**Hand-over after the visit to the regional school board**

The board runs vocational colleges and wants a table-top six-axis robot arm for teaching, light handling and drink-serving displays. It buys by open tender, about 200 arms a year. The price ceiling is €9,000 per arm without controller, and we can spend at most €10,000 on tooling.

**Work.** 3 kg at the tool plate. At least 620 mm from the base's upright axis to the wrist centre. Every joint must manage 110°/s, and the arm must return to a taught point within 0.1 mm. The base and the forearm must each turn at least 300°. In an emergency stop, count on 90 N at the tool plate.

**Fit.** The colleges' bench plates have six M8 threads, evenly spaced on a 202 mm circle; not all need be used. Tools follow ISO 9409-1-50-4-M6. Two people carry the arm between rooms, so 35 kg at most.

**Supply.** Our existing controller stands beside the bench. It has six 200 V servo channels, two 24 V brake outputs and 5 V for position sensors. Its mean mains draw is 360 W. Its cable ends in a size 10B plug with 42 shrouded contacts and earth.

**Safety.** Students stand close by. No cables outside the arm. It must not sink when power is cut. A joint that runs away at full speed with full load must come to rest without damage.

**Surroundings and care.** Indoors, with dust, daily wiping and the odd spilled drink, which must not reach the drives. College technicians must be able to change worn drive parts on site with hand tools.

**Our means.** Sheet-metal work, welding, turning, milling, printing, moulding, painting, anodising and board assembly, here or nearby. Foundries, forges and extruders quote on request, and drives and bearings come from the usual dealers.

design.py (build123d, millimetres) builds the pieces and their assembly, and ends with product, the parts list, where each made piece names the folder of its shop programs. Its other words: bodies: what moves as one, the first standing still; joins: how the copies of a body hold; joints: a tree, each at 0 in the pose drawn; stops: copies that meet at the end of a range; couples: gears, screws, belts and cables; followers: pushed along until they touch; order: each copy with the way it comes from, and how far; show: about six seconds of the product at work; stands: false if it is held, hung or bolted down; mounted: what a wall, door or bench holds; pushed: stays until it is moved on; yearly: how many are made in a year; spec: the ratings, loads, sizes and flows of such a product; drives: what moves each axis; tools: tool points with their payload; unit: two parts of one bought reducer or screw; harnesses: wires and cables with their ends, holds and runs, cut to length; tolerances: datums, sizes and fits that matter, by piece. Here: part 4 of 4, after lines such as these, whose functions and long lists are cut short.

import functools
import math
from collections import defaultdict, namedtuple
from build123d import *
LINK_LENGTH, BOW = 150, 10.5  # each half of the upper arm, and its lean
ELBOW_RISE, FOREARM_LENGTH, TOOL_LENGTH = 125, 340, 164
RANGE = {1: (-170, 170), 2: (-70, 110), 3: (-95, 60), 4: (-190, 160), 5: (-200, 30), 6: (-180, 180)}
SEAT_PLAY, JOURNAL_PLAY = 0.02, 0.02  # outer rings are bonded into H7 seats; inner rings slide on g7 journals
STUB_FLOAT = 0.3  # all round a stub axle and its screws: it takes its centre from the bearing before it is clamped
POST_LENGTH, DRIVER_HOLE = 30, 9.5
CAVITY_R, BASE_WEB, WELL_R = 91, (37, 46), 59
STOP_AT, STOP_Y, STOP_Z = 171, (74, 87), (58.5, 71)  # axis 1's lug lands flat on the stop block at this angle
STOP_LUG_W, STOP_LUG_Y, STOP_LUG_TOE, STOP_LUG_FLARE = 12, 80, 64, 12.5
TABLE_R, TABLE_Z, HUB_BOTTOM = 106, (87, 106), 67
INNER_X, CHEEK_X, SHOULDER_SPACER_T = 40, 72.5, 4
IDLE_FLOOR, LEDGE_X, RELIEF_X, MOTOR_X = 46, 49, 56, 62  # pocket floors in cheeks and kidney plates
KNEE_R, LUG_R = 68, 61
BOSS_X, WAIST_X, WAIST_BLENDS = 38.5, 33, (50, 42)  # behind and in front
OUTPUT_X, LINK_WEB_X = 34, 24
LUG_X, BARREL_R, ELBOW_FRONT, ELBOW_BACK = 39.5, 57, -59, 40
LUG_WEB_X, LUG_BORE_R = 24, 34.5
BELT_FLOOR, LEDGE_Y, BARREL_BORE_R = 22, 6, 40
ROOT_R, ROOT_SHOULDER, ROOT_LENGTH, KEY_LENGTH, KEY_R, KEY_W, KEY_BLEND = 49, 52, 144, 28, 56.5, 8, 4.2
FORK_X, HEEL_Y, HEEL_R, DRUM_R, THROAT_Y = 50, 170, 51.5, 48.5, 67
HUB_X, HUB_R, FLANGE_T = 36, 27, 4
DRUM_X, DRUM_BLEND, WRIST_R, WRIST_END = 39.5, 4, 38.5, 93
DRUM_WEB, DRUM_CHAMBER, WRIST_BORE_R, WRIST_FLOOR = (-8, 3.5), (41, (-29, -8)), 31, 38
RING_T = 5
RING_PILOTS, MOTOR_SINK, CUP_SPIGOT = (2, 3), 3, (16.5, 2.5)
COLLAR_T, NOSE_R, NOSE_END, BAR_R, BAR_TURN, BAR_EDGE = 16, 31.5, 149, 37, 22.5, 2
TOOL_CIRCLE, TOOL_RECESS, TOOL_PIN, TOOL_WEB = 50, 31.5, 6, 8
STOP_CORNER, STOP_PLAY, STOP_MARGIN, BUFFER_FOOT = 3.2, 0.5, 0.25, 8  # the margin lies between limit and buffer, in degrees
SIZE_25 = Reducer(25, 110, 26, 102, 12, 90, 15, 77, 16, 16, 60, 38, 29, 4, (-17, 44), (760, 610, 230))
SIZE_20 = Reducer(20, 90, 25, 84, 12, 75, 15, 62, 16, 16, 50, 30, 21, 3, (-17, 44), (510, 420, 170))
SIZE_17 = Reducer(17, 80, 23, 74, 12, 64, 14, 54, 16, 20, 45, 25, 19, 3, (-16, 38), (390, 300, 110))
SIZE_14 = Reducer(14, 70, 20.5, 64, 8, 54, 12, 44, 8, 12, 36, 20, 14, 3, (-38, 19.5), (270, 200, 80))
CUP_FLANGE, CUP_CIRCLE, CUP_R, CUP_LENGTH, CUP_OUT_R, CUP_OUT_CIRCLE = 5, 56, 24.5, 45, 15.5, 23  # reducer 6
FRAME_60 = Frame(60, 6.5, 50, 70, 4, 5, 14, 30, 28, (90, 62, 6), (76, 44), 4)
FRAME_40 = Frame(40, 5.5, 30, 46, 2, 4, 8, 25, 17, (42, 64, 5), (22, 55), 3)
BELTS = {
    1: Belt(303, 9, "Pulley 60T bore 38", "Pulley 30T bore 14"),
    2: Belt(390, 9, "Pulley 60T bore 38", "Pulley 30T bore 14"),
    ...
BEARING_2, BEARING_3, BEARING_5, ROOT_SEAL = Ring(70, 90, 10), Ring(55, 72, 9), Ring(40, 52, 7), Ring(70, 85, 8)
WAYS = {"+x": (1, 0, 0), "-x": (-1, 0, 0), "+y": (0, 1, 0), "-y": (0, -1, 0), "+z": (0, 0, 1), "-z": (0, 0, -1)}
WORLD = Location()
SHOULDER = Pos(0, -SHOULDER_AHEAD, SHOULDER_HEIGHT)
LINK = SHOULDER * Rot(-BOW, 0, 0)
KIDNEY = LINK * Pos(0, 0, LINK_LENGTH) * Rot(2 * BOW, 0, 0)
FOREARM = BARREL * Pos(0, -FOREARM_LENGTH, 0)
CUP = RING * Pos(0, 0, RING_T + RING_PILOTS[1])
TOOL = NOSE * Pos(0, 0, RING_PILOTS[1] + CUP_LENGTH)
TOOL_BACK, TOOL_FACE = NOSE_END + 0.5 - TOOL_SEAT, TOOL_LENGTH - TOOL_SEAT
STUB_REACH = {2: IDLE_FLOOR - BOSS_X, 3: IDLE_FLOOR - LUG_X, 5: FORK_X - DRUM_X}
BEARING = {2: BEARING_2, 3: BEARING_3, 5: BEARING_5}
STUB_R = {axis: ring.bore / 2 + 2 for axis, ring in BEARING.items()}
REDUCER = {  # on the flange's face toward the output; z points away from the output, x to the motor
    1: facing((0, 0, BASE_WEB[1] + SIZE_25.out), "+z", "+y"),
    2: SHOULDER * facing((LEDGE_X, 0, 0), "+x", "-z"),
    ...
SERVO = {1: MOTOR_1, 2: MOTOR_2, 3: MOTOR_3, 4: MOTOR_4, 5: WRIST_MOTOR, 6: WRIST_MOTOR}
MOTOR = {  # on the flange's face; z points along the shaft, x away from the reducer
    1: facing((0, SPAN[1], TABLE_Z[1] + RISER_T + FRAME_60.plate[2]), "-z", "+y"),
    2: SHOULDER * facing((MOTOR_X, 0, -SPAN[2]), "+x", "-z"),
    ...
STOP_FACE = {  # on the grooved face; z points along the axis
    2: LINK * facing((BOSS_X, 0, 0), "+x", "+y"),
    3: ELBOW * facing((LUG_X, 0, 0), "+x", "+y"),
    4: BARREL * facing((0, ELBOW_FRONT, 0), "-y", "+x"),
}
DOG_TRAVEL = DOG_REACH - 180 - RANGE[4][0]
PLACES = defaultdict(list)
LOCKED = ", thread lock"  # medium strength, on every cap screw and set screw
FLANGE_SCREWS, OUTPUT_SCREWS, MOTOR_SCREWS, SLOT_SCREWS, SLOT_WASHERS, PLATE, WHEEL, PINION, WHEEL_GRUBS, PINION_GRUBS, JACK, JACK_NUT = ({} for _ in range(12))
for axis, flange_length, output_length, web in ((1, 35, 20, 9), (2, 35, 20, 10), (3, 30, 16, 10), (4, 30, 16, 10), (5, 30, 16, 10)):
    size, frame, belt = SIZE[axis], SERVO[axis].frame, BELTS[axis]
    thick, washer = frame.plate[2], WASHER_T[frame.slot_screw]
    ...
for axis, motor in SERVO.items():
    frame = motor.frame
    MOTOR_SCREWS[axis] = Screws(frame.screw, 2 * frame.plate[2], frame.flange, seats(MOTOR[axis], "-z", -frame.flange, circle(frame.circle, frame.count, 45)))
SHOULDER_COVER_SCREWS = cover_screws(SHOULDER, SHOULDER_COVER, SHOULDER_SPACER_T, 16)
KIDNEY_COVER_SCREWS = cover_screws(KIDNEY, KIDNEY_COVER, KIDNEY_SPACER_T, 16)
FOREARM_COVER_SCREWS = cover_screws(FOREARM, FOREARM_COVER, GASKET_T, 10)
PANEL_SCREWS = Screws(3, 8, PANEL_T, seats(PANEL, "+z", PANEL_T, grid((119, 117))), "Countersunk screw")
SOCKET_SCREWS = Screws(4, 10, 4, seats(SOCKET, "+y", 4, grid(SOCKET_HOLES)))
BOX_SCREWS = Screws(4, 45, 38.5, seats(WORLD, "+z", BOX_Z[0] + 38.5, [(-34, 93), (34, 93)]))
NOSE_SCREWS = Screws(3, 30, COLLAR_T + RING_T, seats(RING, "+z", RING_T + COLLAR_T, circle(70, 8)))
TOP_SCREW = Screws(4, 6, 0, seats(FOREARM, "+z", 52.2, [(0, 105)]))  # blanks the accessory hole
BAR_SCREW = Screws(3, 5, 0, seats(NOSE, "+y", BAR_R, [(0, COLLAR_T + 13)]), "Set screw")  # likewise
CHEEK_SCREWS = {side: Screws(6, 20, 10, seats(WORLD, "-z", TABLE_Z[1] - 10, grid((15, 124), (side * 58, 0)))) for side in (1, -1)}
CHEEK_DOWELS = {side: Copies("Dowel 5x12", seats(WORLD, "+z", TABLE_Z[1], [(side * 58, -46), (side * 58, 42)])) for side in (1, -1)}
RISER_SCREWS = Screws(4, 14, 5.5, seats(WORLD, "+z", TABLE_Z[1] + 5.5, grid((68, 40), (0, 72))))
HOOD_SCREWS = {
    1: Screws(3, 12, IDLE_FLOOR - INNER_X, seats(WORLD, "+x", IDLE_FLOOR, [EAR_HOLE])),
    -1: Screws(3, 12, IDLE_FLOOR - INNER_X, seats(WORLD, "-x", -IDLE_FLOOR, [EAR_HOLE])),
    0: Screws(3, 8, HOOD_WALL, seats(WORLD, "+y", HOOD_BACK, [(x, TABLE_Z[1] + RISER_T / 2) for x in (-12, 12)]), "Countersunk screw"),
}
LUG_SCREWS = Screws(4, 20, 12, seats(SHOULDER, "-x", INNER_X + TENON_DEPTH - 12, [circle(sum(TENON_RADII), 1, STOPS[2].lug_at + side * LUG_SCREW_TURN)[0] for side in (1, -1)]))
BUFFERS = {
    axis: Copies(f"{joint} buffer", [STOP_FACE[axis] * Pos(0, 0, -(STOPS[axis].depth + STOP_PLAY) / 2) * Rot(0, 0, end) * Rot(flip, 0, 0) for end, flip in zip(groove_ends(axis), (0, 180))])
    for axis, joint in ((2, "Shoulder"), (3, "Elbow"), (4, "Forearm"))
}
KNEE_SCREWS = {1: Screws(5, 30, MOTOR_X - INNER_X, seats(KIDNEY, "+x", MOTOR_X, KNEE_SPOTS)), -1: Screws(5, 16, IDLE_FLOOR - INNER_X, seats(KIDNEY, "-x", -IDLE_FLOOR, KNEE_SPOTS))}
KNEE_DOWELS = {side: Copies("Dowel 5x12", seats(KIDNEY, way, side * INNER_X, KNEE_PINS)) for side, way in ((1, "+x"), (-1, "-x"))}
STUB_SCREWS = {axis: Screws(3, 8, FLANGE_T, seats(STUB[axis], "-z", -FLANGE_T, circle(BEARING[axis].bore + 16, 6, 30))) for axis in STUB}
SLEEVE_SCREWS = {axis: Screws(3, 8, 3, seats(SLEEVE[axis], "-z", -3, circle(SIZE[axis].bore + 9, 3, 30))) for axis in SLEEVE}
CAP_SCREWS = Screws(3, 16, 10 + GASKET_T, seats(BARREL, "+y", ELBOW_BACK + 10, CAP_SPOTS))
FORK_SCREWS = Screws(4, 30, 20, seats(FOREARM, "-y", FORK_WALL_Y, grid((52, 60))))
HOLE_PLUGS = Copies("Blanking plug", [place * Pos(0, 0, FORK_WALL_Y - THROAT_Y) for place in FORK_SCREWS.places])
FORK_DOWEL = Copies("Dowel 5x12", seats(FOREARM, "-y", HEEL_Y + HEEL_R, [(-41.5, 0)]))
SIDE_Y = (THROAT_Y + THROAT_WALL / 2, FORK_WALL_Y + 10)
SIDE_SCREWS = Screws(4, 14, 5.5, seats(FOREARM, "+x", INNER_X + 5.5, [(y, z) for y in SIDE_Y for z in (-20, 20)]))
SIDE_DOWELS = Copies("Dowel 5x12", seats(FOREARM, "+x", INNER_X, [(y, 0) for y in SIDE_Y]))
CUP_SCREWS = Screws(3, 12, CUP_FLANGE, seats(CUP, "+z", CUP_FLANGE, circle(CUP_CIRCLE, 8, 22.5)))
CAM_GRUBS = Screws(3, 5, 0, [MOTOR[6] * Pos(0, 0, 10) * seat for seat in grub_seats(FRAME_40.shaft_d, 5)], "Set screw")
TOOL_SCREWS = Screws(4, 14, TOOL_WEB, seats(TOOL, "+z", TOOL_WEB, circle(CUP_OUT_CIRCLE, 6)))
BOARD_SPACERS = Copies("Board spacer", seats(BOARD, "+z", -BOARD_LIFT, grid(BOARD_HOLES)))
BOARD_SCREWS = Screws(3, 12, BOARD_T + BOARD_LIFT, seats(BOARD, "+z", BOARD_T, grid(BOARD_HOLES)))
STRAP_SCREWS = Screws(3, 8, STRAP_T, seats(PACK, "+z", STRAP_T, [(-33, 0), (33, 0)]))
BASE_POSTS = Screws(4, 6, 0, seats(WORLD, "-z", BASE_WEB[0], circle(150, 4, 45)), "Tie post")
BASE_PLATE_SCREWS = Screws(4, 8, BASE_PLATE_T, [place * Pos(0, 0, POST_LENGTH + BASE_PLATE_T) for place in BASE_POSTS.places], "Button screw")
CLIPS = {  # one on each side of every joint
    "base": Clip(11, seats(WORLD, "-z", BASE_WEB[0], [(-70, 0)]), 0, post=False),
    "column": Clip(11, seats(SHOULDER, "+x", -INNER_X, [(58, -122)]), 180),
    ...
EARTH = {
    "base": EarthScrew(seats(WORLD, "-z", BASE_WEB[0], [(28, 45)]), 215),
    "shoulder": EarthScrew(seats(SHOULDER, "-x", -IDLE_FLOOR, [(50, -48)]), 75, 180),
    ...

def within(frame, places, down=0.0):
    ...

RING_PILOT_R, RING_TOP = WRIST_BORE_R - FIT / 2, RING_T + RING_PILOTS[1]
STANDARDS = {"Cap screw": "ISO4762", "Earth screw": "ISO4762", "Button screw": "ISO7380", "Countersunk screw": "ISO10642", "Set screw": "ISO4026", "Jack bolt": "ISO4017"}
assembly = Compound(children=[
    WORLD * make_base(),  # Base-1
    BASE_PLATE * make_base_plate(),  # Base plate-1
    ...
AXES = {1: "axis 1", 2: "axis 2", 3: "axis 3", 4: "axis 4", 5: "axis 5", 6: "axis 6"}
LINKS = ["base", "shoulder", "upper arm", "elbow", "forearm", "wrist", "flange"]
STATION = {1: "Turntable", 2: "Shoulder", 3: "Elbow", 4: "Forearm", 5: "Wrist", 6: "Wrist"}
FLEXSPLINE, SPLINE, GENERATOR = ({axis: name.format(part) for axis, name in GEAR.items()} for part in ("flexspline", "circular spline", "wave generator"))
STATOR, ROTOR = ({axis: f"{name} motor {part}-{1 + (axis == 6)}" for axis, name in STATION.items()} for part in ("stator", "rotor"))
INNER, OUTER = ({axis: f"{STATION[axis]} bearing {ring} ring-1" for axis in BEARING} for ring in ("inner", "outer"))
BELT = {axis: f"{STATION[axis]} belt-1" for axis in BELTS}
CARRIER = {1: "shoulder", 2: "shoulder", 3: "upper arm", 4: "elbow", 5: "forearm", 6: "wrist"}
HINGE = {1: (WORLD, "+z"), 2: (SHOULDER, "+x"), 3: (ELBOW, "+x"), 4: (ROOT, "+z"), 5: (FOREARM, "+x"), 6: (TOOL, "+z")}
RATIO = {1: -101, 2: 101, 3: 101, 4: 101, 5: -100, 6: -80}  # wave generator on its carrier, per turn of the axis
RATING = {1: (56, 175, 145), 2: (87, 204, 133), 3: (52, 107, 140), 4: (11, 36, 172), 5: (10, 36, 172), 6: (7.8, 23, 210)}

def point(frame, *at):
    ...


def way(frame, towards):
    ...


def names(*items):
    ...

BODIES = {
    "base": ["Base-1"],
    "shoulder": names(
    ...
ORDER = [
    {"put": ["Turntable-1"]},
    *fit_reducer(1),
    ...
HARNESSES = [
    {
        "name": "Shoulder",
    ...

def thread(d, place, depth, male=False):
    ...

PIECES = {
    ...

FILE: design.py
    "Tie post M4x6": {"bought": "hexagon standoff M4 x 30, male-female", "material": "brass C360", "finish": "nickel", "threads": [thread(4, WORLD, 6, True), thread(4, Pos(0, 0, POST_LENGTH), 8)]},
    "Dowel 5x12": {"bought": "ISO2338 5x12"},
    "Washer M3": {"bought": "ISO7089 M3"},
    "Washer M4": {"bought": "ISO7089 M4"},
    "Locknut M3": {"bought": "ISO4032 M3"},
    "Serrated lock washer M4": {"bought": "serrated lock washer DIN 6798 A 4.3", "material": "spring steel", "finish": "zinc steel"},
    **{name: {"bought": f"{standard} {name.removesuffix(LOCKED).split()[-1]}", "finish": "zinc steel"} for kind, standard in STANDARDS.items() for name in PLACES if name.startswith(kind)},
}


def dowel_holes(frame, depth, *patterns):
    return [{"at": point(place, 0, 0, depth), "size": "H7", "position": 0.03} for dowels in patterns for place in within(frame, dowels.places)]


def seat_fit(d, at, position=0.03, size="H7"):
    return {"at": at, "d": d, "size": size, "position": position}


def journal_fit(axis):
    """g7 on the bearing's bore, as deviations from the journal as drawn."""
    ring = BEARING[axis]
    g7 = (-0.04, -0.01) if ring.bore > 50 else (-0.034, -0.009)
    return {**seat_fit(ring.bore - JOURNAL_PLAY, (0, 0, STUB_REACH[axis] + ring.width / 2), size=[round(limit + JOURNAL_PLAY, 3) for limit in g7]), "ra": 0.8}


def close_faces(*spots):
    """Faces that set a running gap."""
    return [{"at": at, "place": 0.05} for at in spots]


CLOSE_SIZES = {
    "Base": [seat_fit(SIZE_25.pilot_d, (0, 0, BASE_WEB[1] - 2))],
    "Turntable": [*dowel_holes(WORLD, -3, *CHEEK_DOWELS.values()), seat_fit(SIZE_25.d, (0, 0, TABLE_Z[0]))],
    "Drive cheek": [*dowel_holes(SHOULDER, 3, CHEEK_DOWELS[1]), seat_fit(SIZE_25.d, (RELIEF_X, 0, 0), 0.1)],
    "Idle cheek": [*dowel_holes(SHOULDER, 3, CHEEK_DOWELS[-1]), seat_fit(2 * (STUB_R[2] + STUB_FLOAT), (-INNER_X - 2, 0, 0), 0.1, "H9")],
    "Central link": [
        *dowel_holes(LINK, -3, *KNEE_DOWELS.values()), seat_fit(SIZE_25.pilot_d, (OUTPUT_X - 2, 0, 0)), seat_fit(BEARING_2.d + SEAT_PLAY, (5 - BOSS_X, 0, 0)),
        *close_faces(*[(side * INNER_X, KNEE_R - 2, LINK_LENGTH) for side in (1, -1)]),
    ],
    "Drive kidney plate": [*dowel_holes(KIDNEY, 3, KNEE_DOWELS[1]), seat_fit(SIZE_20.d, (RELIEF_X, 0, LINK_LENGTH), 0.1), *close_faces((LEDGE_X, SIZE_20.flange_circle / 2, LINK_LENGTH))],
    "Idle kidney plate": [*dowel_holes(KIDNEY, 3, KNEE_DOWELS[-1]), seat_fit(2 * (STUB_R[3] + STUB_FLOAT), (-INNER_X - 2, 0, LINK_LENGTH), 0.1, "H9")],
    "Elbow housing": [
        seat_fit(SIZE_20.pilot_d, (OUTPUT_X - 2, 0, 0)), seat_fit(BEARING_3.d + SEAT_PLAY, (5 - LUG_X, 0, 0)), seat_fit(SIZE_17.d, (0, BELT_FLOOR - 5, ELBOW_RISE)),
        seat_fit(ROOT_SEAL.d, (0, ELBOW_FRONT + ROOT_SEAL.width / 2, ELBOW_RISE), 0.1, "H8"),
        *close_faces((OUTPUT_X, LUG_BORE_R, 0), (-LUG_X, 0, 2 - LUG_R), (LUG_X, 0, 2 - LUG_R)),
    ],
    "Forearm root": [seat_fit(SIZE_17.pilot_d, (0, 0, 2)), {**seat_fit(ROOT_SEAL.bore, (0, 0, ROOT_SHOULDER - ROOT_SEAL.width), 0.05, "h9"), "ra": 0.8}],
    "Forearm fork": [
        *dowel_holes(FOREARM, -3, SIDE_DOWELS), seat_fit(2 * (STUB_R[5] + STUB_FLOAT), (-INNER_X - 2, 0, 0), 0.1, "H9"),
        *close_faces((-INNER_X, DRUM_R, 0), (INNER_X, SIDE_Y[0], 10)),
    ],
    "Forearm cheek": [*dowel_holes(FOREARM, 3, SIDE_DOWELS), seat_fit(SIZE_14.pilot_d, (HUB_X + 2, 0, 0), 0.1), *close_faces((HUB_X, HUB_R - 1, 0))],
    "Wrist body": [
        seat_fit(SIZE_14.d, (DRUM_WEB[1] + 5, 0, 0)), seat_fit(BEARING_5.d + SEAT_PLAY, (4 - DRUM_X, 0, 0)), seat_fit(2 * WRIST_BORE_R, (0, 0, 2 - WRIST_END), 0.05),
        *close_faces((DRUM_WEB[1], HUB_R, 0), *[(side * DRUM_X, 0, DRUM_R - 4) for side in (1, -1)]),
    ],
    "Wrist ring": [
        seat_fit(FRAME_40.pilot_d, (0, 0, RING_T), 0.02), seat_fit(2 * CUP_SPIGOT[0], (0, 0, RING_TOP + 1), 0.02, "h6"),
        *[seat_fit(2 * RING_PILOT_R, (0, 0, z), size="h7") for z in (-1, RING_T + 1)],
    ],
    "Output housing": [seat_fit(2 * WRIST_BORE_R, (0, 0, 2))],
    "Tool flange": [  # recess, pin hole and rim to ISO 9409-1
        seat_fit(TOOL_RECESS, (0, 0, TOOL_FACE - 2)), seat_fit(TOOL_PIN, (0, TOOL_CIRCLE / 2, TOOL_FACE - 2)), seat_fit(2 * NOSE_R, (0, 0, TOOL_FACE - 2), size="h8"),
        seat_fit(2 * CUP_OUT_R, (0, 0, -1), 0.05),
    ],
    **{f"{STATION[axis]} stub axle": [journal_fit(axis)] for axis in BEARING},
    **{f"Motor plate {frame.side}": [seat_fit(frame.pilot_d, (0, 0, 2), 0.1)] for frame in (FRAME_60, FRAME_40)},
}

product = {
    "name": "Mini six-axis robot arm",
    "yearly": 200,
    "pieces": PIECES,
    "bodies": BODIES,
    "joins": [
        *[[pin, "Turntable-1", "press"] for pin in names(*CHEEK_DOWELS.values())],
        *[[pin, "Central link-1", "press"] for pin in names(*KNEE_DOWELS.values())],
        *[[pin, "Forearm fork-1", "press"] for pin in SIDE_DOWELS.names],
        [FORK_DOWEL.names[0], "Forearm root-1", "press"],
        [OUTER[2], "Central link-1", "glue"], [OUTER[3], "Elbow housing-1", "glue"], [OUTER[5], "Wrist body-1", "glue"],  # retaining compound
        *[[buffer, link, "press"] for axis, link in ((2, "Central link-1"), (3, "Elbow housing-1"), (4, "Elbow housing-1")) for buffer in BUFFERS[axis].names],
        ["Stop buffer-1", "Base-1", "press"], ["Stop buffer-2", "Base-1", "press"],
        ["Root seal-1", "Elbow housing-1", "press"],
        *[[plug, "Forearm fork-1", "press"] for plug in HOLE_PLUGS.names],
    ],
    "joints": [
        *[{"name": AXES[n], "type": "hinge", "on": LINKS[n - 1], "moves": LINKS[n], "at": point(HINGE[n][0], 0, 0, 0), "axis": way(*HINGE[n]), "range": RANGE[n]} for n in AXES],
        *[{"name": f"input {n}", "type": "hinge", "on": CARRIER[n], "moves": f"input {n}", "at": point(REDUCER.get(n, CUP), 0, 0, 0), "axis": way(*HINGE[n])} for n in AXES],
        *[{"name": f"rotor {n}", "type": "hinge", "on": CARRIER[n], "moves": f"rotor {n}", "at": point(MOTOR[n], 0, 0, 0), "axis": way(*HINGE[n])} for n in BELTS],
        {"name": "stop dog", "type": "hinge", "on": "elbow", "moves": "dog", "at": point(STOP_FACE[4], 0, 0, 0), "axis": way(*HINGE[4]), "range": (-DOG_TRAVEL - STOP_MARGIN, STOP_MARGIN)},
    ],
    "stops": [{"joint": "stop dog", "at": end, "between": ["Stop dog-1", buffer]} for end, buffer in zip((-DOG_TRAVEL - STOP_MARGIN, STOP_MARGIN), BUFFERS[4].names)],
    "followers": [{"joint": "stop dog", "between": ["Stop dog-1", "Forearm root-1"], "pushed": True}],

    "couples": [
        *[{"follows": f"input {n}", "drive": AXES[n], "ratio": RATIO[n], "between": [GENERATOR[n], (SPLINE if n in (2, 3, 4) else FLEXSPLINE)[n]], "unit": True} for n in AXES],
        *[{"follows": f"rotor {n}", "drive": f"input {n}", "between": names(PINION[n], WHEEL[n]), "belt": BELT[n]} for n in BELTS],
    ],
    "drives": [{"joint": AXES[n], "by": [STATOR[n], ROTOR[n]], "rated": rated, "peak": peak, "speed": speed, "brake": SERVO[n].brake} for n, (rated, peak, speed) in RATING.items()],
    "tools": [{"on": "Tool flange-1", "at": point(TOOL, 0, 0, TOOL_FACE), "payload_kg": 3}],
    "harnesses": HARNESSES,
    "order": ORDER,
    "show": [
        {"move": dict(zip(AXES.values(), pose)), "seconds": seconds}
        for pose, seconds in [
            ((-60, 45, 20, 0, -61, -90), 1.2),
            ((-60, 15, 10, 0, -21, -90), 0.7),
            ((20, -39, 30, -90, -130, 100), 1.4),
            ((115, 15, 10, 0, -21, 0), 1.2),
            ((115, 52, 8, 0, -56, 90), 0.8),
            ((0, 0, 0, 0, 0, 0), 1.3),
        ]
    ],
    "tolerances": {piece: {"general": "ISO 2768-mK", "features": features} for piece, features in CLOSE_SIZES.items()},
    "stands": False,
    "mounted": ["Base-1"],
    "spec": {
        "grams": 30000,
        "watts": 360,
        "mates": [["Tool flange-1", "PCD 50"], ["Base-1", "PCD 202"]],
        "loads": [
            {"on": "Tool flange-1", "newtons": 90, "way": WAYS["-z"], "at": point(TOOL, 0, 0, TOOL_FACE)},  # the payload in an emergency stop
            {"on": "Stop block-1", "newtons": 2270, "way": WAYS["+x"], "at": [-STOP_LUG_W / 2, (STOP_Y[0] + STOP_LUG_Y) / 2, (STOP_LUG_TOE + STOP_Z[1]) / 2]},  # axis 1 at its peak torque
        ],
    },
}
